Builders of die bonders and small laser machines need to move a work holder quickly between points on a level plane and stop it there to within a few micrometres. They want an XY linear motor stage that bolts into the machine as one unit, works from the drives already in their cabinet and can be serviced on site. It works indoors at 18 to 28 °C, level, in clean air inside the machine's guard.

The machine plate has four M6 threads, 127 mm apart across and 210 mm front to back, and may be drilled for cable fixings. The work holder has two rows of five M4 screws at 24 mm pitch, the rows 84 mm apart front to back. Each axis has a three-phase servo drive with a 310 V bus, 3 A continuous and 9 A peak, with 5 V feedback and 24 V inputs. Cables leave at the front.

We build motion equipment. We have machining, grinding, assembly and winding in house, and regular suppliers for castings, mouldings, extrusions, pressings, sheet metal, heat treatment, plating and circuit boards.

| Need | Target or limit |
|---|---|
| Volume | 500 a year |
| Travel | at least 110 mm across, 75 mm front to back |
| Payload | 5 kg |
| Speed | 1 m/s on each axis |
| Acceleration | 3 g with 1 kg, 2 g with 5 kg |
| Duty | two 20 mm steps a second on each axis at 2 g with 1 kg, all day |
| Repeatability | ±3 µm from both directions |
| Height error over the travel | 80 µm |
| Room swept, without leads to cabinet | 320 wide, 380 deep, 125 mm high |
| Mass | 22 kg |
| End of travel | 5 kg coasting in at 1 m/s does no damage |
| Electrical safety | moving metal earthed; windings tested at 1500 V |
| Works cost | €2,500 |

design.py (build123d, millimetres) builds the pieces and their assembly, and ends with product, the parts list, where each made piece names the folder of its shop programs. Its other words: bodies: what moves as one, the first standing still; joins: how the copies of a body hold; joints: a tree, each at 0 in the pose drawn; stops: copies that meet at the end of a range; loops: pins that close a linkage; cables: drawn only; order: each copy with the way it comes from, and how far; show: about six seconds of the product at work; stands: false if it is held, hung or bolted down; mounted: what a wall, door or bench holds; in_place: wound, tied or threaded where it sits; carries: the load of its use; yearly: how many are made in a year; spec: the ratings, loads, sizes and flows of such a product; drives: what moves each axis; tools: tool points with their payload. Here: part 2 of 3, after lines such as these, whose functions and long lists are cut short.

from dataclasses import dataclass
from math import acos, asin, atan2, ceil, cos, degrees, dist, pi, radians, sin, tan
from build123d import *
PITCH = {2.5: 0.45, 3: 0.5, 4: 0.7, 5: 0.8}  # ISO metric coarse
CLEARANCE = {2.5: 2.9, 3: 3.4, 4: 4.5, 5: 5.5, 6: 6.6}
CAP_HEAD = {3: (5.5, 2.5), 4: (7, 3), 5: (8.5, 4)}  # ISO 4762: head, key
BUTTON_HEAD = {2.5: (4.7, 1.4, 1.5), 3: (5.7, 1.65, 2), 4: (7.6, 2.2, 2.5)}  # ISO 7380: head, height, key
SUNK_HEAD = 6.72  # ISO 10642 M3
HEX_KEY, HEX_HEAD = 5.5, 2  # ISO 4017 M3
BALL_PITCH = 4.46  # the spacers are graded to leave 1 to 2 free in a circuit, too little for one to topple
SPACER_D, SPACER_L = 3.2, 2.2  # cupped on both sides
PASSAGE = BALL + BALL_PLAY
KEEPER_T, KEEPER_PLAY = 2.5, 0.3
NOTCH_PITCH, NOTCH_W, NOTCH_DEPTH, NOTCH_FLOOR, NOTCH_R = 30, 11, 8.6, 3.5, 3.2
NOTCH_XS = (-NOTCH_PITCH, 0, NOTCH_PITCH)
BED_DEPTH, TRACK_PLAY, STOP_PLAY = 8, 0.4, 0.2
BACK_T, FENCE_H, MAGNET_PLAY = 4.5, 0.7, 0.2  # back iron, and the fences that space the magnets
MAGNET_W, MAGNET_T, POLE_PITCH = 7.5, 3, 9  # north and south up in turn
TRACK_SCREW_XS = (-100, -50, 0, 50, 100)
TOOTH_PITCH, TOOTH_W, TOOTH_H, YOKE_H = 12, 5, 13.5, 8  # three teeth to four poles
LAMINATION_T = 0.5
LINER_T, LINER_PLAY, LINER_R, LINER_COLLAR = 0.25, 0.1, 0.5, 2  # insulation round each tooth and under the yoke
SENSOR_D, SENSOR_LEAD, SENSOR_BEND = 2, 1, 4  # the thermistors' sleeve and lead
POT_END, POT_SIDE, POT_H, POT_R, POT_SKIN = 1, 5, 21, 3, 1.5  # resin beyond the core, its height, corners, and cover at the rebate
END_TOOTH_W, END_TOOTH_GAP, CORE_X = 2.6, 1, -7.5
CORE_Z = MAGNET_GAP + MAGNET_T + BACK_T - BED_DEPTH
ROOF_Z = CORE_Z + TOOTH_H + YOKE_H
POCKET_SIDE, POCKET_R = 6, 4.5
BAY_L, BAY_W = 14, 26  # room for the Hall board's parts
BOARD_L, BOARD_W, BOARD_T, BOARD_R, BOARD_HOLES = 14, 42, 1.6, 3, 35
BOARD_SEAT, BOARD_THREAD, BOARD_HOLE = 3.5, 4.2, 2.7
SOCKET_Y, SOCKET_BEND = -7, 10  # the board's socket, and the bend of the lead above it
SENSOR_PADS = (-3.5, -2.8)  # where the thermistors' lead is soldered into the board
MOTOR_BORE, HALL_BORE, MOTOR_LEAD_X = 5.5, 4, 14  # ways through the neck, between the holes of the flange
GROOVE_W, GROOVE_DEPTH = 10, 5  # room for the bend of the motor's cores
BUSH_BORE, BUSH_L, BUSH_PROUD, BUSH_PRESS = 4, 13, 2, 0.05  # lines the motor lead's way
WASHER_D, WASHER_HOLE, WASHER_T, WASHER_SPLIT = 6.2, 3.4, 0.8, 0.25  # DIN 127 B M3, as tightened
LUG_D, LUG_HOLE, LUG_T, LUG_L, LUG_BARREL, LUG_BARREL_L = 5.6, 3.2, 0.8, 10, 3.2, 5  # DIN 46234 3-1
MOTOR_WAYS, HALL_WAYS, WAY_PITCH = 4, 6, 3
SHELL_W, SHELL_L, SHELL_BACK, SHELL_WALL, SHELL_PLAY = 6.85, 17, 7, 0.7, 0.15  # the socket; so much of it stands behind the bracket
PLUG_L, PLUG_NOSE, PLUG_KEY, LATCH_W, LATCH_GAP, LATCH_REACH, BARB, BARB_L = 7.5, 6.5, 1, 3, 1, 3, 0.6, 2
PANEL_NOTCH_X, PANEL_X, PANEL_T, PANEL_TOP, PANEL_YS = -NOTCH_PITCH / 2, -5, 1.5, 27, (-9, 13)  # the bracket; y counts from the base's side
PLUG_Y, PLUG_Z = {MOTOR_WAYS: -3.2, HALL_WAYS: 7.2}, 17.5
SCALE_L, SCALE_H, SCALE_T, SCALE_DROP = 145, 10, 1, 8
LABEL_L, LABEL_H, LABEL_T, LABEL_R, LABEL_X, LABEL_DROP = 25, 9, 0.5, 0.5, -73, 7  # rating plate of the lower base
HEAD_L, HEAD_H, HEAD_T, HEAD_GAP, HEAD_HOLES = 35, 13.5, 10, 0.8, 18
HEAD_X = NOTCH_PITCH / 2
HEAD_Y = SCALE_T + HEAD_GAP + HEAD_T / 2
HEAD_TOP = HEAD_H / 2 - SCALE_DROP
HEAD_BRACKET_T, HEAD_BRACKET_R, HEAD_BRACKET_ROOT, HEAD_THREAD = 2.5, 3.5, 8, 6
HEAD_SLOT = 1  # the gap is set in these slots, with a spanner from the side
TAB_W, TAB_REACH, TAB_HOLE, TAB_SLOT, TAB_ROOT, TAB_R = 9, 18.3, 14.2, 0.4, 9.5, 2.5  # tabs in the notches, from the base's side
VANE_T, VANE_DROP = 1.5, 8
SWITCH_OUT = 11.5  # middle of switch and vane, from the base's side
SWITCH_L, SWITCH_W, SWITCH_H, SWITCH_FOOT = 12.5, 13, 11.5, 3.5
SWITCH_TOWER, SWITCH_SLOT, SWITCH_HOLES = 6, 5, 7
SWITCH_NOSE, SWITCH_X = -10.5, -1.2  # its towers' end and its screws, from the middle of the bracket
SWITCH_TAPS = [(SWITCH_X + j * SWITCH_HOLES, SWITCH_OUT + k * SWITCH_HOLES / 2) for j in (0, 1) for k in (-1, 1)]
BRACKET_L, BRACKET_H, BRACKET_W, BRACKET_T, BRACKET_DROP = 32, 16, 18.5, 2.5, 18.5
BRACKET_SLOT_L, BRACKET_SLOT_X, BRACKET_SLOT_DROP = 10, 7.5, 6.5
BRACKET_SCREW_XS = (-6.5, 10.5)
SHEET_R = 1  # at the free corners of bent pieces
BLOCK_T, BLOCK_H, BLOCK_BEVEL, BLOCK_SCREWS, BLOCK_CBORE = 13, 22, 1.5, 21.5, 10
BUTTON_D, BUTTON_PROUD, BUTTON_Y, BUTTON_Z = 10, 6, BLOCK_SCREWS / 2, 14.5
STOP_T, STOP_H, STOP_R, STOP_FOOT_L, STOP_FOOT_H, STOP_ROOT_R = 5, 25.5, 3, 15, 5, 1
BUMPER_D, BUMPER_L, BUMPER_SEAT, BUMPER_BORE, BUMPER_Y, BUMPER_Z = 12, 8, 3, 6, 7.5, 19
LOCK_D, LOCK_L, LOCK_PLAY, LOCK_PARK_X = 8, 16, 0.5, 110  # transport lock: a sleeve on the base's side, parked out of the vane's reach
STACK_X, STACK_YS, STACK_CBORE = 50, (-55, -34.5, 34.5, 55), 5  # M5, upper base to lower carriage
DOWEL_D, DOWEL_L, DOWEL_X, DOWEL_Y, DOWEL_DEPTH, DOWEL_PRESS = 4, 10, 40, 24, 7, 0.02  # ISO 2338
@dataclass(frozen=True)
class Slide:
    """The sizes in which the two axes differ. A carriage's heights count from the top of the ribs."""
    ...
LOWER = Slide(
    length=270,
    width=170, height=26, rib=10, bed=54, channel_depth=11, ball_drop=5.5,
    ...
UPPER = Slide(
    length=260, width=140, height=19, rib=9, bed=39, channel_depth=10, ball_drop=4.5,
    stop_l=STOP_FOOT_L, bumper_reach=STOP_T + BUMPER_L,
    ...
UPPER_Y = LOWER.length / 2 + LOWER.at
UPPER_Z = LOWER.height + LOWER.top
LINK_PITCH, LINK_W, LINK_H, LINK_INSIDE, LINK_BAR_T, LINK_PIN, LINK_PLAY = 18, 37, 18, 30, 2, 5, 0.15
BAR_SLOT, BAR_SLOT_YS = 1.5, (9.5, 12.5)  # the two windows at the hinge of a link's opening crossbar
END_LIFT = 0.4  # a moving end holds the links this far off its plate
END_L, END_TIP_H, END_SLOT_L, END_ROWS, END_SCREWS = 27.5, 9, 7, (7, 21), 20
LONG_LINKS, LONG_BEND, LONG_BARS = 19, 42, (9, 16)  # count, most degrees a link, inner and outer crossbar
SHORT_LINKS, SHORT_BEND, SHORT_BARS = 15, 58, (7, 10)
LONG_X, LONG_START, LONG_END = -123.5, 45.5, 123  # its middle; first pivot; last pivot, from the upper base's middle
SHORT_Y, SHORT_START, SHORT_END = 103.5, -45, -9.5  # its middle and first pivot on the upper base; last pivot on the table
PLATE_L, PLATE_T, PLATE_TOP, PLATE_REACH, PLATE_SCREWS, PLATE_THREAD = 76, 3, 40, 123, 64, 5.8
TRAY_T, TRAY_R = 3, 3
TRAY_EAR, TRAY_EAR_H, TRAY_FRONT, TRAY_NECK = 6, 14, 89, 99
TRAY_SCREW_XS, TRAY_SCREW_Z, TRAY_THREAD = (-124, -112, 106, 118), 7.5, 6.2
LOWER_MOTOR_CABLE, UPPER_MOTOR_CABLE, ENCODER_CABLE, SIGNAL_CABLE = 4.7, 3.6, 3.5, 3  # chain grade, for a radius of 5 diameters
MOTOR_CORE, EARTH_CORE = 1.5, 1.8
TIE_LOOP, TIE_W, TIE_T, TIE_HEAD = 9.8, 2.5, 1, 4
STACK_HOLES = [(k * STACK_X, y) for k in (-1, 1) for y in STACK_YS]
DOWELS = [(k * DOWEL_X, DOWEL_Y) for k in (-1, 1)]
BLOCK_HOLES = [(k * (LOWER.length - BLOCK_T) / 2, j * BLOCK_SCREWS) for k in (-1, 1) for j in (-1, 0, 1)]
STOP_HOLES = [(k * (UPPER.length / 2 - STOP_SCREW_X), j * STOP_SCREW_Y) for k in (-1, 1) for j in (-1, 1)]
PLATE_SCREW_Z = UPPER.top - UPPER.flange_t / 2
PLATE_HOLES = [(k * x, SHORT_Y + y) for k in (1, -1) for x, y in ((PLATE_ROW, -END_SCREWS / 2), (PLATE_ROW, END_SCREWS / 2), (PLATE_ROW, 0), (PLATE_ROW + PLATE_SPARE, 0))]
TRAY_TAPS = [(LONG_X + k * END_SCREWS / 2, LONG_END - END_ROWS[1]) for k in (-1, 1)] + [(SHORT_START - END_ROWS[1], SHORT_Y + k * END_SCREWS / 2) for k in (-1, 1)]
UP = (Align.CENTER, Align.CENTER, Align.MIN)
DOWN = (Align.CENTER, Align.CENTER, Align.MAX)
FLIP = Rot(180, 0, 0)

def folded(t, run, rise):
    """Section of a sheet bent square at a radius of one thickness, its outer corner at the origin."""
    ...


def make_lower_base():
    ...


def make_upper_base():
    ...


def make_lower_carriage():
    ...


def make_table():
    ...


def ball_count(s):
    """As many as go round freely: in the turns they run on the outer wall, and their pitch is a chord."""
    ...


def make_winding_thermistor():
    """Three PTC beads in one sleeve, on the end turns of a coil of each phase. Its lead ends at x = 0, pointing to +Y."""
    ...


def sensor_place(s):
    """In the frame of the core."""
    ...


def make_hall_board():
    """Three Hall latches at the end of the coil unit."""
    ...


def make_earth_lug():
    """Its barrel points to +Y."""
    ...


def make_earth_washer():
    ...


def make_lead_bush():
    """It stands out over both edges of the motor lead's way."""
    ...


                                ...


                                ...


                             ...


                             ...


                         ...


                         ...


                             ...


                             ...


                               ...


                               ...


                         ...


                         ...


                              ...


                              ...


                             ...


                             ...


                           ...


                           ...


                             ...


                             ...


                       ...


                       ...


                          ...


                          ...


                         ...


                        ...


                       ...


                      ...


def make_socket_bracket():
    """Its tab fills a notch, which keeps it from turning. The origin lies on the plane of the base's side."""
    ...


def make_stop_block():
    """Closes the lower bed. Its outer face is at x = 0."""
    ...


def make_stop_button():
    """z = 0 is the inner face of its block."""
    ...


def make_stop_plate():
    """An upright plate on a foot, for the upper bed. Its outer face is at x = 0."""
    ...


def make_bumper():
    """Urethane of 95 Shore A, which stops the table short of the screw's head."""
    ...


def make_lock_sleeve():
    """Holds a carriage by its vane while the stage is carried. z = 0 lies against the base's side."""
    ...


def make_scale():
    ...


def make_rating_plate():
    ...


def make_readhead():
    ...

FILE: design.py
def tabbed_strip(xs, root, outer):
    """Plan of a strip beside the carriage, from y = -root to outer, with a slotted tab for each notch."""
    with BuildSketch(mode=Mode.PRIVATE) as plan:
        with Locations((0, -root)):
            Rectangle(xs[-1] - xs[0] + TAB_W, root + outer, align=(Align.CENTER, Align.MIN))
        with Locations([(x, -TAB_REACH) for x in xs]):
            Rectangle(TAB_W, TAB_REACH, align=(Align.CENTER, Align.MIN))
        fillet(plan.vertices().group_by(Axis.Y)[0], TAB_R)
        with Locations([(x, -TAB_HOLE) for x in xs]):
            SlotCenterToCenter(TAB_SLOT, CLEARANCE[3], rotation=90, mode=Mode.SUBTRACT)
    return plan.sketch


def make_readhead_bracket():
    """Reaches from two notches over the rib; the readhead hangs on its pad."""
    outer, top = HEAD_Y + HEAD_T / 2, NOTCH_FLOOR + HEAD_BRACKET_T
    with BuildPart() as bracket:
        with BuildSketch(Plane.XY.offset(NOTCH_FLOOR)) as plan:
            add(tabbed_strip((-HEAD_X, HEAD_X), HEAD_BRACKET_ROOT, outer))
            fillet([v for v in plan.vertices() if abs(v.Y + HEAD_BRACKET_ROOT) < 0.01], HEAD_BRACKET_R)
        extrude(amount=HEAD_BRACKET_T)
        with Locations((0, HEAD_Y, HEAD_TOP)):
            Box(NOTCH_PITCH + TAB_W, HEAD_T, NOTCH_FLOOR - HEAD_TOP, align=UP)
        with BuildSketch(Plane.XY.offset(top)):
            with Locations([(k * HEAD_HOLES / 2, HEAD_Y) for k in (-1, 1)]):
                SlotCenterToCenter(HEAD_SLOT, CLEARANCE[3], rotation=90)
        extrude(amount=HEAD_TOP - top, mode=Mode.SUBTRACT)
    return bracket.part


def make_vane():
    top, outer = NOTCH_FLOOR + VANE_T, SWITCH_OUT + VANE_T / 2
    with BuildPart() as vane:
        with BuildSketch(Plane.XY.offset(NOTCH_FLOOR)):
            add(tabbed_strip(NOTCH_XS, TAB_ROOT, 0))
        extrude(amount=VANE_T)
        with BuildSketch(Plane.YZ):
            with Locations(Pos(outer, top) * Rot(0, 0, 180)):
                add(folded(VANE_T, outer, top + VANE_DROP))
        extrude(amount=NOTCH_PITCH + TAB_W / 2, both=True)
    return vane.part


def make_switch_bracket():
    """Its slots are set before the switch goes on, to put the vane's edge beside the scale's index mark."""
    with BuildPart() as bracket:
        with BuildSketch(Plane.YZ):
            with Locations((0, -BRACKET_DROP)):
                add(folded(BRACKET_T, BRACKET_W, BRACKET_H))
        extrude(amount=BRACKET_L / 2, both=True)
        fillet(bracket.edges().filter_by(Axis.Y).group_by(Axis.Z)[-1], SHEET_R)
        with BuildSketch(Plane.XZ):
            with Locations([(k * BRACKET_SLOT_X, -BRACKET_SLOT_DROP) for k in (-1, 1)]):
                SlotOverall(BRACKET_SLOT_L, CLEARANCE[3])
        extrude(amount=-BRACKET_T, mode=Mode.SUBTRACT)
        with Locations([(x, y, -BRACKET_DROP) for x, y in SWITCH_TAPS]):
            Hole(2.5 / 2, BRACKET_T)
    return bracket.part


def make_photo_switch():
    with BuildPart() as switch:
        with Locations((SWITCH_NOSE, SWITCH_OUT, BRACKET_T - BRACKET_DROP)):
            Box(SWITCH_L, SWITCH_W, SWITCH_FOOT, align=(Align.MIN, Align.CENTER, Align.MIN))
            Box(SWITCH_TOWER, SWITCH_W, SWITCH_H, align=(Align.MIN, Align.CENTER, Align.MIN))
        with Locations((SWITCH_NOSE, SWITCH_OUT, BRACKET_T - BRACKET_DROP + SWITCH_FOOT + 1)):
            Box(SWITCH_TOWER, SWITCH_SLOT, SWITCH_H, align=(Align.MIN, Align.CENTER, Align.MIN), mode=Mode.SUBTRACT)
        chamfer(switch.edges().filter_by(Axis.X).group_by(Axis.Z)[-1], 0.6)
        with Locations([(x, y, -BRACKET_DROP) for x, y in SWITCH_TAPS[:2]]):
            Hole(CLEARANCE[2.5] / 2, SWITCH_H)
    return switch.part


# ================================================================ drag chains
CHEEK_T = (LINK_W - LINK_INSIDE) / 4 - LINK_PLAY / 2  # each of the two layers of a link's side


def cheek(bend):
    """A layer of a link's side: round at x = 0, hollow at the other pivot, where its horns stop the next link."""
    r, lean = LINK_H / 2, radians(bend + 2)
    horn = LINK_PITCH - r * tan(lean / 2) - LINK_PLAY
    with BuildSketch(mode=Mode.PRIVATE) as layer:
        Circle(r)
        Polygon((0, -r), (LINK_PITCH - r / 2, -r), (LINK_PITCH, 0), (horn - r / 2 / tan(lean), r / 2), (horn, r), (0, r), align=None)
        with Locations((LINK_PITCH, 0)):
            Circle(r + LINK_PLAY, mode=Mode.SUBTRACT)
    return layer.sketch


def chain_link(bend, bars):
    """Pins at x = 0, eyes one pitch on; +Z is the inside of the bend."""
    r, inside = LINK_H / 2, LINK_INSIDE / 2
    with BuildPart() as link:
        with BuildSketch(Plane.XZ.offset(inside)):
            add(cheek(bend))
        extrude(amount=CHEEK_T)
        with BuildSketch(Plane.XZ.offset(inside)):
            Circle(LINK_PIN / 2 - LINK_PLAY / 2)
        extrude(amount=2 * CHEEK_T)
        with BuildSketch(Plane.XZ.offset(LINK_W / 2)):
            with Locations((LINK_PITCH, 0)):
                add(cheek(bend).mirror(Plane.YZ))
                Circle(LINK_PIN / 2, mode=Mode.SUBTRACT)
        extrude(amount=-CHEEK_T)
        with BuildSketch(Plane.XZ.offset(inside)):  # the waist, where both layers are one
            add(cheek(bend))
            with Locations((LINK_PITCH, 0)):
                add(cheek(bend).mirror(Plane.YZ), mode=Mode.INTERSECT)
        extrude(amount=LINK_W / 2 - inside)
        mirror(about=Plane.XZ)
        for width, z in zip(bars, (r - LINK_BAR_T / 2, LINK_BAR_T / 2 - r)):
            with Locations((r, 0, z)):
                Box(width, LINK_INSIDE - 2 * LINK_PLAY, LINK_BAR_T)
                Box(bars[0] / 2, LINK_INSIDE, LINK_BAR_T)
        with Locations([(r, y, r) for y in BAR_SLOT_YS]):
            Box(BAR_SLOT, BAR_SLOT, LINK_BAR_T, align=DOWN, mode=Mode.SUBTRACT)
    return link.part


def make_long_chain_link(): return chain_link(LONG_BEND, LONG_BARS)
def make_short_chain_link(): return chain_link(SHORT_BEND, SHORT_BARS)


def chain_end(pins):
    """An open end link: pivot at x = 0, tip toward -X, slotted floor at the bottom."""
    r, inside = LINK_H / 2, LINK_INSIDE / 2
    shoulder, sole = -r - 3 * LINK_PLAY, -r - END_LIFT * pins
    with BuildPart() as end:
        with BuildSketch(Plane.XZ.offset(inside)):
            Polygon((-END_L, sole), (shoulder, sole), (shoulder, r), (-END_L, END_TIP_H - r), align=None)
        extrude(amount=LINK_W / 2 - inside)
        with BuildSketch(Plane.XZ.offset(inside if pins else LINK_W / 2 - CHEEK_T)):
            Circle(r - LINK_PLAY)
            Rectangle(-shoulder, 2 * (r - LINK_PLAY), align=(Align.MAX, Align.CENTER))
            if not pins:
                Circle(LINK_PIN / 2, mode=Mode.SUBTRACT)
        extrude(amount=CHEEK_T)
        if pins:
            with BuildSketch(Plane.XZ.offset(inside)):
                Circle(LINK_PIN / 2 - LINK_PLAY / 2)
            extrude(amount=2 * CHEEK_T)
        mirror(about=Plane.XZ)
        with BuildSketch(Plane.XY.offset(sole)):
            with Locations((-END_L, 0)):
                Rectangle(END_L + shoulder, LINK_INSIDE, align=(Align.MIN, Align.CENTER))
                Rectangle(END_L - END_ROWS[0] / 2, LINK_INSIDE - 4 * LINK_PLAY, align=(Align.MIN, Align.CENTER))
            with Locations([(-x, k * (END_SCREWS - END_SLOT_L + CLEARANCE[3]) / 2) for x in END_ROWS for k in (-1, 1)]):
                SlotOverall(END_SLOT_L, CLEARANCE[3], rotation=90, mode=Mode.SUBTRACT)
        extrude(amount=LINK_BAR_T)
    return end.part


def make_fixed_chain_end(): return chain_end(False)
def make_moving_chain_end(): return chain_end(True)


TRAY_EARS = [(TRAY_SCREW_XS[k] - TRAY_EAR, TRAY_SCREW_XS[k + 1] + TRAY_EAR) for k in (0, 2)]


def tray_outline(tip):
    """Corners of the tray in the upper base's frame, counter-clockwise, with both ears ending at y = tip."""
    left, right, rear = LONG_X - LINK_W / 2, LONG_X + LINK_W / 2, SHORT_Y + LINK_W / 2
    start, lane, ears = SHORT_START - END_L, SHORT_Y - LINK_W / 2, TRAY_EARS
    return [
        (left, TRAY_FRONT), (ears[0][0], TRAY_FRONT), (ears[0][0], tip), (ears[0][1], tip), (ears[0][1], lane),
        (ears[1][0], lane), (ears[1][0], tip), (ears[1][1], tip), (ears[1][1], rear),
        (start, rear), (start, TRAY_NECK), (right, TRAY_NECK), (right, LONG_END - TRAY_R), (left, LONG_END - TRAY_R),
    ]


def make_chain_tray():
    """Two ears stand up against the rear of the upper base. It moves the long chain's end and bears the short chain."""
    side = UPPER.width / 2
    flat = side + 3 * TRAY_T
    with BuildPart() as tray:
        with BuildSketch() as plan:
            Polygon(*tray_outline(flat), align=None)
            fillet([v for v in plan.vertices() if v.Y > flat + 1], TRAY_R)
            with Locations(TRAY_TAPS):
                Circle(3 / 2, mode=Mode.SUBTRACT)
        extrude(amount=-TRAY_T)
        for left, right in TRAY_EARS:
            with BuildSketch(Plane.YZ.offset(left)):
                with Locations((side, -TRAY_T)):
                    add(folded(TRAY_T, flat - side, TRAY_EAR_H + TRAY_T))
            extrude(amount=right - left)
        fillet(tray.edges().filter_by(Axis.Y).group_by(Axis.Z)[-1], TRAY_R)
        with Locations([Pos(x, side, TRAY_SCREW_Z) * Rot(90, 0, 0) for x in TRAY_SCREW_XS]):
            Hole(CLEARANCE[4] / 2, TRAY_T)
    return tray.part


def make_chain_plate():
    """On the table's rear side, in the table's frame; drilled for a chain from either side."""
    side, bottom = UPPER.flange_w / 2, UPPER.top - UPPER.flange_t
    with BuildPart() as plate:
        with BuildSketch(Plane.YZ):
            with Locations(Pos(side, PLATE_TOP) * Rot(0, 0, -90)):
                add(folded(PLATE_T, PLATE_TOP - bottom, PLATE_REACH - side))
        extrude(amount=PLATE_L / 2, both=True)
        fillet(plate.edges().filter_by(Axis.Z).group_by(Axis.Y)[-1], SHEET_R)
        with Locations([(x, y, PLATE_TOP) for x, y in PLATE_HOLES]):
            Hole(3 / 2, PLATE_T)
        with Locations([Pos(k * PLATE_SCREWS / 2, side, PLATE_SCREW_Z) * Rot(90, 0, 0) for k in (-1, 1)]):
            Hole(CLEARANCE[3] / 2, PLATE_T)
    return plate.part


# ================================================================ standard parts
def make_cable_tie():
    """Drawn tight round a bundle that runs along X; its head points to +Z."""
    with BuildPart() as tie:
        with Locations((0, 0, TIE_LOOP / 2)):
            Box(TIE_HEAD, TIE_HEAD, TIE_HEAD, align=UP)
        fillet(tie.edges(), TIE_T / 2)
        with BuildSketch(Plane.YZ):
            Circle(TIE_LOOP / 2 + TIE_T)
            Circle(TIE_LOOP / 2, mode=Mode.SUBTRACT)
        extrude(amount=TIE_W / 2, both=True)
    return tie.part


def shank(d, length):
    with BuildPart(mode=Mode.PRIVATE) as rod:
        Cylinder(d / 2, length, align=DOWN)
        chamfer(rod.faces().sort_by(Axis.Z)[0].edges(), 0.12 * d)
    return rod.part


def hex_socket(key, top, depth):
    with BuildPart(mode=Mode.PRIVATE) as socket:
        with BuildSketch(Plane.XY.offset(top)):
            RegularPolygon(key / 2, 6, major_radius=False)
        extrude(amount=-depth)
    return socket.part


def cap_screw(d, length):
    """ISO 4762."""
    head, key = CAP_HEAD[d]
    with BuildPart() as screw:
        Cylinder(head / 2, d, align=UP)
        chamfer(screw.faces().sort_by(Axis.Z)[-1].edges(), 0.09 * d)
        add(shank(d, length))
        add(hex_socket(key, d, 0.55 * d), mode=Mode.SUBTRACT)
    return screw.part


def button_screw(d, length):
    """ISO 7380."""
    head, high, key = BUTTON_HEAD[d]
    with BuildPart() as screw:
        with BuildSketch(Plane.XZ):
            with BuildLine():
                Polyline((0.65 * key, high), (0, high), (0, 0), (head / 2, 0), (head / 2, 0.15 * high))
                RadiusArc((head / 2, 0.15 * high), (0.65 * key, high), -0.6 * head)
            make_face()
        revolve(axis=Axis.Z)
        add(shank(d, length))
        add(hex_socket(key, high, 0.6 * high), mode=Mode.SUBTRACT)
    return screw.part


def sunk_screw(length):
    """ISO 10642 M3."""
    with BuildPart() as screw:
        Cone(3 / 2, SUNK_HEAD / 2, (SUNK_HEAD - 3) / 2, align=DOWN)
        add(shank(3, length))
        add(hex_socket(2, 0, 1.1), mode=Mode.SUBTRACT)
    return screw.part


def hex_screw(length):
    """ISO 4017 M3."""
    with BuildPart() as screw:
        with BuildSketch():
            RegularPolygon(HEX_KEY / 2, 6, major_radius=False)
        extrude(amount=HEX_HEAD)
        add(shank(3, length))
    return screw.part


def make_dowel():
    with BuildPart() as pin:
        Cylinder(DOWEL_D / 2, DOWEL_L, align=UP)
        chamfer(pin.edges().filter_by(GeomType.CIRCLE), 0.4)
    return pin.part


# ================================================================ where things stand
# A station is an axis with the frames of its base, of the top of its ribs and of its carriage.
@dataclass(frozen=True)
class Station:
    s: Slide
    name: str
    base: Location
    fixed: str  # body of the base
    moving: str  # body of the carriage

    ribs = property(lambda a: a.base * Pos(0, 0, a.s.height))
    bed = property(lambda a: a.ribs * Pos(0, 0, -BED_DEPTH))
    carriage = property(lambda a: a.ribs * Pos(a.s.at, 0))
    core = property(lambda a: a.carriage * Pos(CORE_X, 0, CORE_Z))
    head = property(lambda a: a.carriage * Pos(HEAD_X, a.s.width / 2))
    earth = property(lambda a: a.carriage * Pos(*a.s.notch_holes[3], NOTCH_FLOOR))
    bush = property(lambda a: a.carriage * Pos(MOTOR_LEAD_X, a.s.pocket_w / 2 + GROOVE_DEPTH - BUSH_PROUD, a.s.neck_z))
    panel = property(lambda a: a.carriage * Pos(0, a.s.width / 2))
    motor_socket = property(lambda a: a.panel * Pos(PANEL_X, PLUG_Y[MOTOR_WAYS], PLUG_Z) * FLIP)
    hall_socket = property(lambda a: a.panel * Pos(PANEL_X, PLUG_Y[HALL_WAYS], PLUG_Z))
    vane = property(lambda a: a.carriage * Pos(0, -a.s.width / 2) * Rot(0, 0, 180))
    switch = property(lambda a: a.ribs * Pos(a.s.switch_x, -a.s.width / 2) * Rot(0, 0, 180))
    lock = property(lambda a: a.ribs * Pos(LOCK_PARK_X, -a.s.width / 2, -BRACKET_SLOT_DROP) * Rot(90, 0, 0))
    ends = property(lambda a: [a.bed * Rot(0, 0, turn) * Pos(-a.s.length / 2, 0) for turn in (0, 180)])
    feet = property(lambda a: [a.carriage * Pos(0, k * a.s.foot_y, -a.s.ball_drop) for k in (-1, 1)])
    caps = property(lambda a: [foot * Rot(0, 0, turn) * Pos(a.s.race_l / 2, 0) for foot in a.feet for turn in (0, 180)])
    circuits = property(lambda a: [foot * Pos(0, k * a.s.turn_y) for foot in a.feet for k in (-1, 1)])
    retainers = property(lambda a: [foot * Rot(0, 0, turn) * Pos(0, a.s.turn_y) for foot in a.feet for turn in (180, 0)])
    keepers = property(lambda a: [foot * Pos(0, 0, -PASSAGE / 2 - KEEPER_T) * FLIP for foot in a.feet])
    magnets = property(lambda a: [a.bed * Pos((k - (a.s.magnets - 1) / 2) * POLE_PITCH, 0, BACK_T) for k in range(a.s.magnets)])
    sheets = property(lambda a: [a.core * Pos(0, (k + 1) * LAMINATION_T - a.s.stack / 2) * Rot(90, 0, 0) for k in range(a.s.sheets)])


LOW = Station(LOWER, "Lower", Pos(0, LOWER.length / 2) * Rot(0, 0, 90), "base", "saddle")
HIGH = Station(UPPER, "Upper", Pos(0, UPPER_Y, UPPER_Z), "saddle", "table")
BOTH = (LOW, HIGH)


def chain_pivots(links, reach, rise):
    """Pivots of a chain that starts at (0, 0), runs out, bends up and comes back to (reach, rise)."""
    r = rise / 2

    def root(error, low, high):
        for _ in range(50):
            middle = (low + high) / 2
            low, high = (middle, high) if error(middle) < 0 else (low, middle)
        return low

    def laid(run):
        def path(t):
            turn = min(max(t - run, 0) / r, pi)
            return min(t, run) + r * sin(turn) - max(t - run - pi * r, 0), r - r * cos(turn)

        steps = [0.0]
        for _ in range(links):
            steps.append(root(lambda t: dist(path(t), path(steps[-1])) - LINK_PITCH, steps[-1], steps[-1] + 1.5 * LINK_PITCH))
        return [path(t) for t in steps]

    return laid(root(lambda run: laid(run)[-1][0] - reach, reach, links * LINK_PITCH))


class Chain:
    """A drag chain in a frame whose X runs from its fixed end to its bend. The first links stay on their bed."""

    def __init__(self, name, frame, links, reach, rise, bend, lying, fixed, moving):
        self.name, self.frame, self.bend, self.lying, self.moving = name, frame, bend, lying, moving
        self.count, self.reach, self.rise = links, reach, rise
        pivots, self.slopes = chain_pivots(links, reach, rise), self.slopes_at(0)
        self.links = [frame * Pos(x, 0, z) * Rot(0, -slope, 0) for (x, z), slope in zip(pivots, self.slopes)]
        self.end = frame * Pos(reach, 0, rise)
        self.bodies = [fixed if k < lying else f"{name.lower()} chain link {k + 1}" for k in range(links)]

    def slopes_at(self, moved):
        pivots = chain_pivots(self.count, self.reach + moved, self.rise)
        return [degrees(atan2(abs(b[1] - a[1]), b[0] - a[0])) for a, b in zip(pivots, pivots[1:])]

    def hinges_at(self, moved):
        """How far each hinge has turned when the carriage has moved so far."""
        turned = [new - old for new, old in zip(self.slopes_at(moved), self.slopes)]
        return {self.bodies[k]: round(turned[k] - turned[k - 1], 3) for k in range(self.lying, self.count)}


LONG = Chain("Long", Pos(LONG_X, LONG_START, LINK_H / 2) * Rot(0, 0, 90), LONG_LINKS, UPPER_Y + LONG_END - LONG_START, UPPER_Z + END_LIFT, LONG_BEND, 12, "base", "saddle")
SHORT = Chain("Short", HIGH.base * Pos(SHORT_START, SHORT_Y, LINK_H / 2), SHORT_LINKS, UPPER.at + SHORT_END - SHORT_START, UPPER.height + PLATE_TOP - PLATE_T - LINK_H - END_LIFT, SHORT_BEND, 5, "saddle", "table")
CHAIN_ENDS = [LONG.frame, SHORT.frame, LONG.end, SHORT.end * FLIP]
SCREWED_ENDS = [SHORT.frame, *(end * Pos(0, 0, -END_LIFT) for end in CHAIN_ENDS[2:])]


def bundle(*stations):
    """Frames along a bundle of cables: its middle, its heading counter-clockwise from +X and how steeply it falls."""
    return [Pos(*middle) * Rot(0, 0, heading) * Rot(0, fall, 0) for middle, heading, fall in stations]


# From the long chain's end: round the upper base to the lower carriage, and across to the short chain.
TO_LOWER = bundle(((-131, 217, 64), -99, 0), ((-136.5, 190, 60.5), -92, 20), ((-133.5, 153, 47.5), -82, 9), ((-128, 124, 45), -80, 0))
TO_UPPER = bundle(((-115.5, 226, 65), -86, 0), ((-97, 208, 63), 0, 3), ((-80, 213, 64), 28, -3), ((-62, 222, 65), 22, 0))
TIES = [TO_LOWER[2] * Rot(120, 0, 0), TO_UPPER[0], TO_UPPER[2], TO_LOWER[0] * Rot(60, 0, 0)]

if __name__ == "__main__":
    m25x5, m25x6, m3x5, m3x6, m3x8_button, m4x8 = (button_screw(d, length) for d, length in ((2.5, 5), (2.5, 6), (3, 5), (3, 6), (3, 8), (4, 8)))
    m3x8, m3x20, m4x10, m4x16, m4x20, m5x10 = (cap_screw(d, length) for d, length in ((3, 8), (3, 20), (4, 10), (4, 16), (4, 20), (5, 10)))
    lock_sleeve = make_lock_sleeve()
    keeper_screw, m3x12, dowel, tie, lug, washer = sunk_screw(8), hex_screw(12), make_dowel(), make_cable_tie(), make_earth_lug(), make_earth_washer()
    lower_cap, upper_cap, lower_keeper, upper_keeper = make_lower_return_cap(), make_upper_return_cap(), make_lower_keeper(), make_upper_keeper()
    lower_balls, upper_balls, lower_magnet, upper_magnet = make_lower_ball_chain(), make_upper_ball_chain(), make_lower_magnet(), make_upper_magnet()
    lower_sheet, upper_sheet, lower_bar, upper_bar = make_lower_lamination(), make_upper_lamination(), make_lower_core_bar(), make_upper_core_bar()
    lower_coil, upper_coil, hall_board = make_lower_coil(), make_upper_coil(), make_hall_board()
    lower_liner, upper_liner, thermistor, bush = make_lower_coil_liner(), make_upper_coil_liner(), make_winding_thermistor(), make_lead_bush()
    lower_retainer, upper_retainer, socket_bracket = make_lower_ball_retainer(), make_upper_ball_retainer(), make_socket_bracket()
    motor_socket, hall_socket, motor_plug, hall_plug = make_motor_socket(), make_hall_socket(), make_motor_plug(), make_hall_plug()
    stop_block, stop_button, stop_plate, bumper = make_stop_block(), make_stop_button(), make_stop_plate(), make_bumper()
    scale_strip, readhead, readhead_bracket = make_scale(), make_readhead(), make_readhead_bracket()
    vane, switch_bracket, photo_switch = make_vane(), make_switch_bracket(), make_photo_switch()
    long_link, short_link, fixed_end, moving_end = make_long_chain_link(), make_short_chain_link(), make_fixed_chain_end(), make_moving_chain_end()
    OUT = Rot(0, 90, 0)
    assembly = Compound(children=[
        LOW.base * make_lower_base(),  # Lower base-1
        LOW.carriage * make_lower_carriage(),  # Lower carriage-1
        HIGH.base * make_upper_base(),  # Upper base-1
        HIGH.carriage * make_table(),  # Table-1
        *[HIGH.base * Pos(x, y, -DOWEL_L / 2) * dowel for x, y in DOWELS],  # Dowel
        *[HIGH.ribs * Pos(x, y, -UPPER.channel_depth - STACK_CBORE) * m5x10 for x, y in STACK_HOLES],  # Stack screw
        # guides
        *[place * lower_cap for place in LOW.caps],  # Lower return cap
        *[place * upper_cap for place in HIGH.caps],  # Upper return cap
        *[place * lower_balls for place in LOW.circuits],  # Lower ball chain
        *[place * upper_balls for place in HIGH.circuits],  # Upper ball chain
        *[place * lower_retainer for place in LOW.retainers],  # Lower ball retainer
        *[place * upper_retainer for place in HIGH.retainers],  # Upper ball retainer
        *[place * lower_keeper for place in LOW.keepers],  # Lower keeper
        *[place * upper_keeper for place in HIGH.keepers],  # Upper keeper
        *[place * Pos(x, 0) * keeper_screw for a in BOTH for place in a.keepers for x in a.s.keeper_xs],  # Keeper screw
        # magnet tracks
        LOW.bed * make_lower_magnet_plate(),  # Lower magnet plate-1
        HIGH.bed * make_upper_magnet_plate(),  # Upper magnet plate-1
        *[place * lower_magnet for place in LOW.magnets],  # Lower magnet
        *[place * upper_magnet for place in HIGH.magnets],  # Upper magnet
        LOW.bed * Pos(0, 0, BACK_T + MAGNET_T) * make_lower_track_cover(),  # Lower track cover-1
        HIGH.bed * Pos(0, 0, BACK_T + MAGNET_T) * make_upper_track_cover(),  # Upper track cover-1
        *[LOW.bed * Pos(x, 0, -LOWER.track_grip) * FLIP * m4x16 for x in TRACK_SCREW_XS],  # Lower track screw
        *[HIGH.bed * Pos(x, 0, -UPPER.track_grip) * FLIP * m4x10 for x in TRACK_SCREW_XS],  # Upper track screw
        # coil units
        *[place * lower_sheet for place in LOW.sheets],  # Lower lamination
        *[place * upper_sheet for place in HIGH.sheets],  # Upper lamination
        *[LOW.carriage * Pos(x, 0, ROOF_Z) * Rot(0, 0, 90) * lower_bar for x in LOWER.bar_xs],  # Lower core bar
        *[HIGH.carriage * Pos(x, 0, ROOF_Z) * Rot(0, 0, 90) * upper_bar for x in UPPER.bar_xs],  # Upper core bar
        *[LOW.core * Pos(x, 0, TOOTH_H) * lower_liner for x in LOWER.tooth_xs],  # Lower coil liner
        *[HIGH.core * Pos(x, 0, TOOTH_H) * upper_liner for x in UPPER.tooth_xs],  # Upper coil liner
        *[LOW.core * Pos(x, 0, TOOTH_H - LINER_T) * lower_coil for x in LOWER.tooth_xs],  # Lower coil
        *[HIGH.core * Pos(x, 0, TOOTH_H - LINER_T) * upper_coil for x in UPPER.tooth_xs],  # Upper coil
        *[a.core * sensor_place(a.s) * thermistor for a in BOTH],  # Winding thermistor
        LOW.core * make_lower_potting(),  # Lower potting-1
        HIGH.core * make_upper_potting(),  # Upper potting-1
        *[a.carriage * Pos(x, y, ROOF_Z + a.s.motor_grip) * m3x8 for a in BOTH for x, y in a.s.motor_holes],  # Motor screw
        *[a.carriage * Pos(a.s.board_x, 0, BOARD_SEAT - BOARD_T) * hall_board for a in BOTH],  # Hall board
        *[a.carriage * Pos(a.s.board_x, k * BOARD_HOLES / 2, BOARD_SEAT - BOARD_T) * FLIP * m25x5 for a in BOTH for k in (-1, 1)],  # Board screw
        *[a.earth * lug for a in BOTH],  # Earth lug
        *[a.earth * Pos(0, 0, LUG_T) * washer for a in BOTH],  # Earth washer
        *[a.earth * Pos(0, 0, LUG_T + WASHER_T) * m3x5 for a in BOTH],  # Earth screw
        # sockets
        *[a.bush * Rot(-90, 0, 0) * bush for a in BOTH],  # Lead bush
        *[a.panel * socket_bracket for a in BOTH],  # Socket bracket
        *[a.carriage * Pos(*a.s.panel_hole, NOTCH_FLOOR + PANEL_T) * m3x5 for a in BOTH],  # Socket bracket screw
        *[a.motor_socket * motor_socket for a in BOTH],  # Motor socket
        *[a.hall_socket * hall_socket for a in BOTH],  # Hall socket
        *[a.motor_socket * motor_plug for a in BOTH],  # Motor plug
        *[a.hall_socket * hall_plug for a in BOTH],  # Hall plug
        # stops
        *[end * stop_block for end in LOW.ends],  # Stop block
        *[LOW.bed * Pos(x, y, BLOCK_H - BLOCK_CBORE) * m4x20 for x, y in BLOCK_HOLES],  # Stop block screw
        *[end * Pos(BLOCK_T, k * BUTTON_Y, BUTTON_Z) * OUT * stop_button for end in LOW.ends for k in (-1, 1)],  # Lower bumper
        *[end * stop_plate for end in HIGH.ends],  # Stop plate
        *[HIGH.bed * Pos(x, y, STOP_FOOT_H) * m4x10 for x, y in STOP_HOLES],  # Stop plate screw
        *[end * Pos(STOP_T, k * BUMPER_Y, BUMPER_Z) * OUT * bumper for end in HIGH.ends for k in (-1, 1)],  # Upper bumper
        *[end * Pos(STOP_T + BUMPER_SEAT, k * BUMPER_Y, BUMPER_Z) * OUT * m3x8_button for end in HIGH.ends for k in (-1, 1)],  # Bumper screw
        # encoders and home switches
        *[a.ribs * Pos(a.s.scale_x, a.s.width / 2) * scale_strip for a in BOTH],  # Scale
        LOW.ribs * Pos(LABEL_X, LOWER.width / 2) * make_rating_plate(),  # Rating plate-1
        *[a.head * readhead for a in BOTH],  # Readhead
        *[a.head * readhead_bracket for a in BOTH],  # Readhead bracket
        *[a.head * Pos(k * HEAD_HOLES / 2, HEAD_Y, NOTCH_FLOOR + HEAD_BRACKET_T) * m3x12 for a in BOTH for k in (-1, 1)],  # Readhead screw
        *[a.carriage * Pos(x, y, NOTCH_FLOOR + HEAD_BRACKET_T) * m3x6 for a in BOTH for x, y in a.s.notch_holes[4:]],  # Readhead bracket screw
        *[a.vane * vane for a in BOTH],  # Vane
        *[a.carriage * Pos(x, y, NOTCH_FLOOR + VANE_T) * m3x5 for a in BOTH for x, y in a.s.notch_holes[:3]],  # Vane screw
        *[a.switch * switch_bracket for a in BOTH],  # Switch bracket
        *[a.switch * Pos(-x, BRACKET_T, -BRACKET_SLOT_DROP) * Rot(-90, 0, 0) * m3x6 for a in BOTH for x in BRACKET_SCREW_XS],  # Switch bracket screw
        *[a.switch * photo_switch for a in BOTH],  # Photo switch
        *[a.switch * Pos(x, y, BRACKET_T + SWITCH_FOOT - BRACKET_DROP) * m25x6 for a in BOTH for x, y in SWITCH_TAPS[:2]],  # Switch screw
        # transport locks, parked
        *[a.lock * lock_sleeve for a in BOTH],  # Lock sleeve
        *[a.lock * Pos(0, 0, LOCK_L) * m3x20 for a in BOTH],  # Lock screw
        # drag chains
        HIGH.base * make_chain_tray(),  # Chain tray-1
        *[HIGH.base * Pos(x, UPPER.width / 2 + TRAY_T, TRAY_SCREW_Z) * Rot(-90, 0, 0) * m4x8 for x in TRAY_SCREW_XS],  # Tray screw
        HIGH.carriage * make_chain_plate(),  # Chain plate-1
        *[HIGH.carriage * Pos(k * PLATE_SCREWS / 2, UPPER.flange_w / 2 + PLATE_T, PLATE_SCREW_Z) * Rot(-90, 0, 0) * m3x8_button for k in (-1, 1)],  # Chain plate screw
        *[place * fixed_end for place in CHAIN_ENDS[:2]],  # Fixed chain end
        *[place * moving_end for place in CHAIN_ENDS[2:]],  # Moving chain end
        *[place * Pos(-END_ROWS[1], k * END_SCREWS / 2, LINK_BAR_T - LINK_H / 2) * m3x5 for place in SCREWED_ENDS for k in (-1, 1)],  # Chain end screw
        *[place * long_link for place in LONG.links],  # Long chain link
        *[place * short_link for place in SHORT.links],  # Short chain link
        *[place * tie for place in TIES],  # Cable tie
    ])


# ================================================================ the product
def copies(piece, count, skip=0):
    return [f"{piece}-{skip + k + 1}" for k in range(count)]


def of(a, piece, each=1):
    """An axis's copies of a piece that both axes use."""
    return copies(piece, each, each * BOTH.index(a))


def own(a, piece, count=1):
    """The copies of a piece that only this axis uses."""
    return copies(f"{a.name} {piece}", count)


def point(frame, x=0, y=0, z=0):
    return [round(v, 3) for v in (frame * Pos(x, y, z)).position]


def way(frame, x=0, y=0, z=0):
    return [round(v, 5) for v in ((frame * Pos(x, y, z)).position - frame.position).normalized()]


def put(names, direction, travel):
    return {"put": names, "from": direction, "travel": travel}


TOP, BELOW = [0, 0, 1], [0, 0, -1]
BASE = {LOW.name: "Lower base-1", HIGH.name: "Upper base-1"}
CARRIAGE = {LOW.name: "Lower carriage-1", HIGH.name: "Table-1"}


def motor_screws(a):
    return copies("Motor screw", len(a.s.motor_holes), len(LOWER.motor_holes) * BOTH.index(a))

def on_carriage(a):
    s = a.s
    return [
        CARRIAGE[a.name], *own(a, "return cap", 4), *own(a, "ball chain", 4), *own(a, "keeper", 2), *of(a, "Keeper screw", 6),
        *own(a, "lamination", s.sheets), *own(a, "core bar", len(s.bar_xs)), *own(a, "coil", s.teeth), *own(a, "potting"), *motor_screws(a),
        *of(a, "Hall board"), *of(a, "Board screw", 2), *of(a, "Readhead"), *of(a, "Readhead bracket"), *of(a, "Readhead screw", 2),
        *of(a, "Readhead bracket screw", 2), *of(a, "Vane"), *of(a, "Vane screw", 3), *of(a, "Earth lug"), *of(a, "Earth washer"), *of(a, "Earth screw"),
        *own(a, "ball retainer", 4), *own(a, "coil liner", s.teeth), *of(a, "Winding thermistor"), *of(a, "Lead bush"), *of(a, "Socket bracket"),
        *of(a, "Socket bracket screw"), *of(a, "Motor socket"), *of(a, "Hall socket"), *of(a, "Motor plug"), *of(a, "Hall plug"),
    ]


def bonded(a):
    s, sheets, resin = a.s, own(a, "lamination", a.s.sheets), own(a, "potting")[0]
    pairs = [(m, own(a, "magnet plate")[0]) for m in own(a, "magnet", s.magnets)]
    pairs += [(own(a, "track cover")[0], m) for m in own(a, "magnet", s.magnets)]
    pairs += [*zip(sheets, sheets[1:]), (resin, sheets[0]), (resin, sheets[-1]), *((c, resin) for c in own(a, "coil", s.teeth) + own(a, "coil liner", s.teeth) + of(a, "Winding thermistor"))]
    pairs += [(bar, other) for bar in own(a, "core bar", len(s.bar_xs)) for other in (resin, sheets[0], sheets[-1])] + [(of(a, "Scale")[0], BASE[a.name])]
    return [[*pair, "glue"] for pair in pairs]


def pushed_in(a):
    joins = [[*of(a, f"{kind} socket"), *of(a, other), "snap"] for kind in ("Motor", "Hall") for other in ("Socket bracket", f"{kind} plug")]
    return joins + [[*of(a, "Lead bush"), CARRIAGE[a.name], "press"]]


def track_steps(a):
    """The magnets go into their grooves with the marked face up and down in turn; the track is screwed into its base from below."""
    name = f"{a.name} track"
    return [
        {"group": name, "steps": [{"put": own(a, "magnet plate")}, put(own(a, "magnet", a.s.magnets), TOP, 10), put(own(a, "track cover"), TOP, 10)]},
        {"group": f"{a.name} bed", "steps": [{"put": [BASE[a.name]]}, put(["@" + name], TOP, 20), put(own(a, "track screw", 5), BELOW, 30), put(of(a, "Scale"), way(a.base, y=1), 10)]},
    ]


def carriage_steps(a):
    """Dowels are pressed into the bare carriage. Coil unit and ball circuits go in from below; the single cores of
    both leads pass out through the neck with their contacts crimped on, and get their housings outside."""
    s, sheets, across = a.s, own(a, "lamination", a.s.sheets), way(a.base, y=1)
    wound, keepers = own(a, "winding", s.teeth), own(a, "keeper with wires", 2)
    return [
        *({"group": name, "steps": [{"put": [liner]}, put([winding], BELOW, 15)]} for name, liner, winding in zip(wound, own(a, "coil liner", s.teeth), own(a, "coil", s.teeth))),
        {"group": f"{a.name} coil unit", "steps": [
            {"put": sheets[:1]}, *(put([sheet], across, 5) for sheet in sheets[1:]), put(own(a, "core bar", len(s.bar_xs)), across, s.stack + 5),
            *(put(["@" + name], BELOW, 15) for name in wound), put(of(a, "Winding thermistor"), TOP, 15), {"put": own(a, "potting"), "in_place": "poured"},
        ]},
        *({"group": name, "steps": [{"put": [own(a, "keeper", 2)[k]]}, put(own(a, "ball retainer", 4)[2 * k:2 * k + 2], TOP, 10)]} for k, name in enumerate(keepers)),
        {"group": f"{a.name} slider", "steps": [
            {"put": [CARRIAGE[a.name]]}, *([put(copies("Dowel", 2), TOP, 10)] if a is LOW else []), put(of(a, "Lead bush"), across, 45),
            put([f"@{a.name} coil unit"], BELOW, 35), put(motor_screws(a), TOP, 15),
            put(of(a, "Hall board"), BELOW, 20), put(of(a, "Board screw", 2), BELOW, 20),
            put(own(a, "return cap", 4), BELOW, 15), {"put": own(a, "ball chain", 4), "in_place": "threaded"},  # laid into the open circuits
            put(["@" + name for name in keepers], BELOW, 10), put(of(a, "Keeper screw", 6), BELOW, 15),
        ]},
    ]


def fitting_steps(a):
    """With the carriage on its base: readhead, switch, vane, earth and sockets."""
    front = way(a.base, y=-1)
    return [
        {"group": f"{a.name} head", "steps": [{"put": of(a, "Readhead bracket")}, put(of(a, "Readhead"), BELOW, 10), put(of(a, "Readhead screw", 2), TOP, 15)]},
        put([f"@{a.name} head"], way(a.base, y=1), 15), put(of(a, "Readhead bracket screw", 2), TOP, 30),
        put(of(a, "Switch bracket"), front, 25), put(of(a, "Switch bracket screw", 2), front, 25),
        put(of(a, "Photo switch"), front, 25), put(of(a, "Switch screw", 2), TOP, 20),
        put(of(a, "Lock sleeve"), front, 25), put(of(a, "Lock screw"), front, 30),
        put(of(a, "Vane"), TOP, 35), put(of(a, "Vane screw", 3), TOP, 30),
        *(put(of(a, piece), TOP, 30) for piece in ("Earth lug", "Earth washer", "Earth screw", "Socket bracket", "Socket bracket screw")),
        put(of(a, "Motor socket") + of(a, "Hall socket"), way(a.base, x=1), 12),
    ]


def chain_joints(chain):
    joints = []
    for k in range(chain.lying, len(chain.links)):
        bent = chain.slopes[k] - chain.slopes[k - 1]
        joints.append({
            "name": chain.bodies[k], "type": "hinge", "on": chain.bodies[k - 1], "moves": chain.bodies[k], "limp": True,
            "at": point(chain.links[k]), "axis": way(chain.frame, y=-1), "range": [round(-bent - 0.01, 2), round(chain.bend - bent, 2)],
        })
    return joints


def lying_links(chain, end):
    links = copies(f"{chain.name} chain link", chain.lying)
    return [[a, b, "linked"] for a, b in zip([end, *links], links)]


def slide_joint(a):
    return {"name": a.name.lower(), "type": "slide", "on": a.fixed, "moves": a.moving, "at": point(a.carriage), "axis": way(a.base, x=1), "range": [-a.s.stroke / 2 - a.s.at, a.s.stroke / 2 - a.s.at]}


def made(material, finish, *names):
    return {name: {"folder": name.lower().replace(" ", "_"), "material": material, "finish": finish} for name in names}


def screws(kind, finish, *names):
    return {name: {"bought": kind, "finish": finish} for name in names}


def chain_part(kind, grams):
    return {"bought": kind, "material": "PA6-GF30", "finish": "black plastic", "grams": grams}


def show(stations):
    steps, start = [], (0, 0)
    for *goal, seconds in stations:
        count = ceil(dist(start, goal) / 3.5)
        for k in range(count):
            upper, lower = (a + (b - a) * (k + 1) / count for a, b in zip(start, goal))
            lasts = seconds * (acos(1 - 2 * (k + 1) / count) - acos(1 - 2 * k / count)) / pi
            steps.append({"move": {"upper": round(upper, 3), "lower": round(lower, 3), **SHORT.hinges_at(upper), **LONG.hinges_at(lower)}, "seconds": round(lasts, 3), "steady": True})
        start = goal
    return steps


def lane(chain, across):
    """A cable's way through a drag chain, from its fixed end to its moving end."""
    links = [(body, link) for k, (body, link) in enumerate(zip(chain.bodies, chain.links)) if k >= chain.lying - 1 or k % 4 == 0]
    middles = [[body, point(link, LINK_PITCH / 2, across), way(link, x=1)] for body, link in links]
    return middles + [[chain.moving, point(chain.end, -LINK_PITCH / 3, across), way(chain.end, x=-1)]]


def from_cabinet(d, across):
    """In at the tip of the long chain's fixed end, and through that chain."""
    return [["base", point(LONG.frame, -END_L, across, LINK_BAR_T + 0.2 + (d - LINK_H) / 2), [0, 1, 0]], *lane(LONG, across)]


def on(body, *stations):
    return [[body, list(place), list(heading)] for place, heading in stations]


def strand(frames, left, up):
    """A cable's place in a bundle."""
    return [["saddle", point(frame, 0, left, up), way(frame, x=1)] for frame in frames]


def local(body, frame, *stations):
    return on(body, *((point(frame, *place), way(frame, *heading)) for place, heading in stations))


def into_plug(a, socket):
    return local(a.moving, socket, ((SHELL_BACK - SHELL_L - PLUG_L, 0, 0), RIGHT))


def carriage_wiring(a):
    """From the two sockets on: none of these leads moves or is pulled."""
    s, (pad_x, pad_y) = a.s, SENSOR_PADS
    rebate_y = (POT_SKIN + POT_SIDE) / 2 - POCKET_SIDE - GROOVE_DEPTH + BUSH_PROUD
    cores = [
        cable(MOTOR_CORE, local(a.moving, a.bush, ((-s.rebate_run, rebate_y, level), RIGHT), ((x + rebate_y, rebate_y, level), RIGHT), ((x, 0, z), BACK)))
        for level, x, z in ((-1.6, -0.5, -0.8), (0, 0.9, 0), (1.6, -0.5, 0.8))
    ]
    sleeve = cable(BUSH_BORE, local(a.moving, a.motor_socket, ((SHELL_BACK, 0, -1), RIGHT), ((MOTOR_LEAD_X - PANEL_X, 13, PLUG_Z - s.neck_z), BACK)), local(a.moving, a.bush, ((0, 0, 0), FRONT)))
    earth = cable(EARTH_CORE, local(a.moving, a.motor_socket, ((SHELL_BACK, 0, 2.2), RIGHT), ((SHELL_BACK + 6, 6, 3.5), BACK), ((SHELL_BACK, 12, 4), LEFT)), local(
        a.moving, a.earth, ((0, -1, 9.5), LEFT), ((-12, LUG_L, 6), BACK), ((-6, LUG_L + 6, 3), RIGHT), ((0, LUG_L, (LUG_BARREL + LUG_T) / 2), FRONT)))
    hall = cable(SIGNAL_CABLE, local(a.moving, a.hall_socket, ((SHELL_BACK, 0, 0), RIGHT), ((s.board_x - PANEL_X - 20, 0, 0), RIGHT), ((s.board_x - PANEL_X, -20, s.neck_z - PLUG_Z), FRONT)), local(
        a.moving, a.carriage * Pos(s.board_x, SOCKET_Y), ((0, SOCKET_BEND, s.neck_z), FRONT), ((0, 0, s.neck_z - SOCKET_BEND), BELOW), ((0, 0, BOARD_SEAT), BELOW)))
    sensor = cable(SENSOR_LEAD, local(a.moving, a.core * sensor_place(s), ((0, SENSOR_BEND, 0), BACK), ((0, -s.sensor_y - BAY_W / 2, 0), BACK)), local(
        a.moving, a.carriage, ((s.board_x + pad_x, pad_y, BOARD_SEAT), BELOW)))
    return [*cores, sleeve, {**earth, "finish": "green plastic"}, hall, sensor]


def into_head(a):
    return on(a.moving, (point(a.head, -HEAD_L / 2, HEAD_Y, -SCALE_DROP), way(a.base, x=1)))


def into_switch(a):
    return on(a.fixed, (point(a.switch, SWITCH_NOSE + SWITCH_L, SWITCH_OUT, BRACKET_T + SWITCH_FOOT / 2 - BRACKET_DROP), way(a.base, x=1)))


def cable(d, *stretches):
    return {"d": d, "finish": "black rubber", "through": [station for stretch in stretches for station in stretch]}


RIGHT, LEFT, BACK, FRONT = (1, 0, 0), (-1, 0, 0), (0, 1, 0), (0, -1, 0)
# Supply: two servo drives in the cabinet, each 230 V single phase behind a 6 A breaker, with a 310 V bus, 3 A rated and 9 A peak.
#   Each is set to its motor's rated current, with the peak for 1 s, and trips on the thermistors in the winding.
#   Their safe torque-off inputs hang on the machine's emergency stop, which first brakes both axes. There is no holding brake.
#   Motors: U, V, W and earth, shielded, with ETFE cores, 4 x 0.5 mm2 below and 4 x 0.25 mm2 above,
#   from each drive to the motor socket on its carriage. From there three cores run in
#   a sleeve into the resin, where the coils are joined in star, and 0.75 mm2 to the earth lug. Each coil unit is tested at 1500 V.
#   The upper base is earthed through its screws, the lower base through the machine's frame.
#   5 V 0.3 A from each drive's feedback port: the readhead (0.1 A) on its own lead; Hall board and thermistors (0.03 A) through the Hall socket.
#   24 V 0.05 A from each drive's input port: the home switch (15 mA), back to its home input.
# The cables leave the long chain as flying leads, which plug into the drives.
CABLES = [
    cable(SIGNAL_CABLE, from_cabinet(SIGNAL_CABLE, 13), strand(TO_LOWER, -2.9, 1.7), on(
        "saddle", ((-127, 78, 49), FRONT), ((-110, 55, 51), (1, -0.25, 0)), ((-85, 51, 54.5), (1, -0.05, 0.1)), ((-63, 44, 58.5), (1, -0.35, 0.03))), into_switch(HIGH)),
    cable(SIGNAL_CABLE, from_cabinet(SIGNAL_CABLE, 9.7), strand(TO_LOWER, -2.4, -1.6), on(
        "saddle", ((-126, 98, 42), FRONT), ((-109, 82, 41), RIGHT)), into_plug(LOW, LOW.hall_socket)),
    cable(LOWER_MOTOR_CABLE, from_cabinet(LOWER_MOTOR_CABLE, 5.4), strand(TO_LOWER, 1.2, 1.9), on(
        "saddle", ((-122, 98, 48), FRONT), ((-102, 79, 47), RIGHT)), into_plug(LOW, LOW.motor_socket)),
    cable(ENCODER_CABLE, from_cabinet(ENCODER_CABLE, 0.6), strand(TO_LOWER, 1.3, -2.6), on("saddle", ((-111, 99, 27), (1, -0.2, -0.8))), into_head(LOW)),
    cable(ENCODER_CABLE, from_cabinet(ENCODER_CABLE, -3.7), strand(TO_UPPER, -2.4, -1.8), lane(SHORT, -8), on(
        "table", ((-25, 209, 85), (0, -0.6, -1)), ((-6, 200.3, 65), RIGHT)), into_head(HIGH)),
    cable(UPPER_MOTOR_CABLE, from_cabinet(UPPER_MOTOR_CABLE, -8.5), strand(TO_UPPER, 0.7, 2.4), lane(SHORT, 0), on(
        "table", ((-25, 208, 95), (0, -1, -0.3))), into_plug(HIGH, HIGH.motor_socket)),
    cable(SIGNAL_CABLE, from_cabinet(SIGNAL_CABLE, -12.8), strand(TO_UPPER, 2.7, -2.2), lane(SHORT, 8), on(
        "table", ((-28, 219, 102), (0, -1, 0)), ((-14, 202, 93), (1, -0.3, -0.5))), into_plug(HIGH, HIGH.hall_socket)),
    cable(SIGNAL_CABLE, on("base", ((93, 20, 1.6), BACK), ((93, 115, 1.6), BACK)), local(
        "base", LOW.switch, ((BRACKET_L / 2, SWITCH_OUT, BRACKET_T + SWITCH_FOOT / 2 - BRACKET_DROP), LEFT)), into_switch(LOW)),
    *carriage_wiring(LOW), *carriage_wiring(HIGH),
]

product = {
    "name": "XY linear motor stage",
    "yearly": 500,
    "pieces": {
        **made("stainless steel 420", "stainless steel", "Lower base", "Lower carriage", "Upper base", "Table"),
        **made("acetal (POM)", "black plastic", "Lower return cap", "Upper return cap", "Lower keeper", "Upper keeper"),
        **made("mild steel S235", "nickel", "Lower magnet plate", "Upper magnet plate"),
        **made("mild steel S235", "blackened steel", "Lower core bar", "Upper core bar"),
        **made("electrical steel M400-50A", "steel", "Lower lamination", "Upper lamination"),
        **made("stainless steel 304", "stainless steel", "Lower track cover", "Upper track cover", "Switch bracket", "Chain tray", "Chain plate"),
        **made("stainless steel 304", "stainless steel", "Lower ball retainer", "Upper ball retainer", "Socket bracket"),
        **made("structural steel S355", "zinc steel", "Vane"),
        **made("aluminium 6061-T6", "aluminium", "Stop block", "Readhead bracket"),
        **made("aluminium 7075-T6", "aluminium", "Stop plate"),
        **made("TPU", "#ebe6b4 plastic", "Upper bumper"),
        **made("FR4", "green", "Hall board"),
        **{f"{a.name} ball chain": {"bought": f"ball chain, {ball_count(a.s)} balls of 4 mm with cupped polymer spacers {SPACER_D:g} across, pitch {BALL_PITCH}, grade 10, 60 HRC", "material": "stainless steel 440C", "finish": "chrome", "grams": round(0.28 * ball_count(a.s))} for a in BOTH},
        **{f"{a.name} magnet": {"bought": f"block magnet NdFeB N48H {a.s.stack} x 7.5 x 3, nickel plated, north marked", "material": "neodymium", "finish": "nickel", "grams": round(0.168 * a.s.stack, 1)} for a in BOTH},
        "Lower coil": {"bought": "self-bonded motor coil, 85 turns of 0.6 mm enamelled copper, class F, 2.4 A", "material": "copper", "finish": "copper", "grams": 26},
        "Upper coil": {"bought": "self-bonded motor coil, 120 turns of 0.5 mm enamelled copper, class F, 1.6 A", "material": "copper", "finish": "copper", "grams": 20},
        **{f"{a.name} coil liner": {"bought": "slot insulation, aramid paper 0.25 mm, class H", "material": "aramid paper", "finish": "#e8dfc0 plastic", "grams": round(0.01 * a.s.stack, 1)} for a in BOTH},
        "Winding thermistor": {"bought": "PTC thermistor triplet 120 C, DIN 44082, in an aramid sleeve, with lead", "material": "aramid paper", "finish": "white plastic", "grams": 0.4},
        "Lower potting": {"bought": "thermally conductive epoxy potting resin, class F", "material": "epoxy", "finish": "black plastic", "grams": 37},
        "Upper potting": {"bought": "thermally conductive epoxy potting resin, class F", "material": "epoxy", "finish": "black plastic", "grams": 24},
        "Lower bumper": {"bought": "urethane rod spring 10 x 17, 55 Shore D", "material": "TPU", "finish": "#ebe6b4 plastic", "grams": 1.6},
        "Lead bush": {"bought": "silicone cable sleeve 4 x 5.5 x 13", "material": "silicone", "finish": "black rubber", "grams": 0.2},
        **{
            f"{kind} {half}": {"bought": f"Micro-Fit 3.0 {form} {half}, {ways} ways, keyed, latching, 600 V 5 A", "material": "PA6 V0", "finish": "black plastic", "grams": ways / 4}
            for kind, ways in (("Motor", MOTOR_WAYS), ("Hall", HALL_WAYS)) for form, half in (("panel", "socket"), ("cable", "plug"))
        },
        "Rating plate": {"bought": "self-adhesive anodised label 25 x 9", "material": "aluminium", "finish": "dark grey paint", "grams": 0.3},
        "Lock sleeve": {"bought": "spacer sleeve 8 x 3.4 x 16, red", "material": "aluminium", "finish": "red paint", "grams": 1.8},
        "Scale": {"bought": f"optical linear scale {SCALE_L} x {SCALE_H}, 20 um pitch, with index mark, self-adhesive", "material": "glass", "finish": "#3a3a40 plastic", "grams": 5},
        "Readhead": {"bought": "optical encoder readhead 5 V 0.1 A, 0.5 um, RS-422, with lead", "material": "aluminium", "finish": "dark grey paint", "grams": 11,
                     "threads": [{"male": False, "d": 3, "pitch": PITCH[3], "from": [k * HEAD_HOLES / 2, HEAD_Y, HEAD_TOP], "to": [k * HEAD_HOLES / 2, HEAD_Y, HEAD_TOP - HEAD_THREAD]} for k in (-1, 1)]},
        "Photo switch": {"bought": "slotted photo sensor 24 V 15 mA, 5 mm slot, NPN, with lead", "material": "PBT-GF30", "finish": "black plastic", "grams": 2},
        "Long chain link": chain_part("drag chain 14 x 30, pitch 18, R25, half closed", 4.9),
        "Short chain link": chain_part("drag chain 14 x 30, pitch 18, R18", 4.3),
        "Fixed chain end": chain_part("drag chain end bracket 14 x 30, with eyes", 5),
        "Moving chain end": chain_part("drag chain end bracket 14 x 30, with pins", 5),
        "Cable tie": {"bought": "cable tie 2.5 x 100, cut short", "material": "PA6", "finish": "black plastic", "grams": 0.2},
        "Earth lug": {"bought": "ring terminal DIN 46234 3-1, tinned", "material": "copper", "finish": "nickel", "grams": 0.5},
        "Earth washer": {"bought": "spring lock washer M3, DIN 127 B, 3.1 x 6.2 x 0.8", "material": "zinc steel", "finish": "zinc steel", "grams": 0.1},
        "Dowel": {"bought": "ISO2338 4x10"},
        # The blackened screws are class 12.9. The earth screws have lock washers, the lock screws a long grip; the others are set with threadlocker.
        **screws("ISO4762 M5x10", "blackened steel", "Stack screw"),
        **screws("ISO4762 M4x20", "blackened steel", "Stop block screw"),
        **screws("ISO4762 M4x16", "stainless steel", "Lower track screw"),
        **screws("ISO4762 M4x10", "stainless steel", "Upper track screw"),
        **screws("ISO4762 M4x10", "blackened steel", "Stop plate screw"),
        **screws("ISO4017 M3x12", "stainless steel", "Readhead screw"),
        **screws("ISO4762 M3x8", "blackened steel", "Motor screw"),
        **screws("ISO4762 M3x20", "stainless steel", "Lock screw"),
        **screws("ISO10642 M3x8", "stainless steel", "Keeper screw"),
        **screws("ISO7380 M4x8", "stainless steel", "Tray screw"),
        **screws("ISO7380 M3x8", "stainless steel", "Bumper screw", "Chain plate screw"),
        **screws("ISO7380 M3x6", "stainless steel", "Readhead bracket screw", "Switch bracket screw"),
        **screws("ISO7380 M3x5", "stainless steel", "Vane screw", "Chain end screw", "Earth screw", "Socket bracket screw"),
        **screws("ISO7380 M2.5x6", "stainless steel", "Switch screw"),
        **screws("ISO7380 M2.5x5", "stainless steel", "Board screw"),
    },
    "bodies": {
        "base": ["Lower base-1"],
        "saddle": [
            *on_carriage(LOW), "Upper base-1", *copies("Dowel", 2), *copies("Stack screw", 8),
            "Upper magnet plate-1", *copies("Upper magnet", UPPER.magnets), "Upper track cover-1", *copies("Upper track screw", 5),
            *copies("Stop plate", 2), *copies("Stop plate screw", 4), *copies("Upper bumper", 4), *copies("Bumper screw", 4),
            "Scale-2", "Switch bracket-2", *of(HIGH, "Switch bracket screw", 2), "Photo switch-2", *of(HIGH, "Switch screw", 2),
            "Lock sleeve-2", "Lock screw-2",
            "Chain tray-1", *copies("Tray screw", 4), "Moving chain end-1", "Fixed chain end-2", *copies("Chain end screw", 4), *copies("Short chain link", SHORT.lying),
            *copies("Cable tie", len(TIES)),
        ],
        "table": [*on_carriage(HIGH), "Chain plate-1", *copies("Chain plate screw", 2), "Moving chain end-2", *copies("Chain end screw", 2, 4)],
        **{chain.bodies[k]: [f"{chain.name} chain link-{k + 1}"] for chain in (LONG, SHORT) for k in range(chain.lying, len(chain.links))},
    },
    "joins": [
        *bonded(LOW), *bonded(HIGH), *pushed_in(LOW), *pushed_in(HIGH), *([pin, "Lower carriage-1", "press"] for pin in copies("Dowel", 2)),
        *([rod, f"Stop block-{k // 2 + 1}", "press"] for k, rod in enumerate(copies("Lower bumper", 4))),
        *lying_links(LONG, "Fixed chain end-1"), *lying_links(SHORT, "Fixed chain end-2"), ["Rating plate-1", "Lower base-1", "glue"],
    ],
    "joints": [slide_joint(LOW), slide_joint(HIGH), *chain_joints(LONG), *chain_joints(SHORT)],
    "loops": [{"between": [chain.bodies[-1], chain.moving], "at": point(chain.end), "axis": way(chain.frame, y=-1)} for chain in (LONG, SHORT)],
    # The drives' limits keep the carriages off the bumpers. These stop the full payload from 1 m/s:
    # 8 J below, in 4 of their 14 mm of free length, and 4 J above, in 2.7 of their 8 mm.
    "stops": [
        {"joint": a.name.lower(), "at": end, "between": [CARRIAGE[a.name], f"{a.name} bumper-{k}"]}
        for a in BOTH for end, k in zip(slide_joint(a)["range"], (1, 3))
    ],
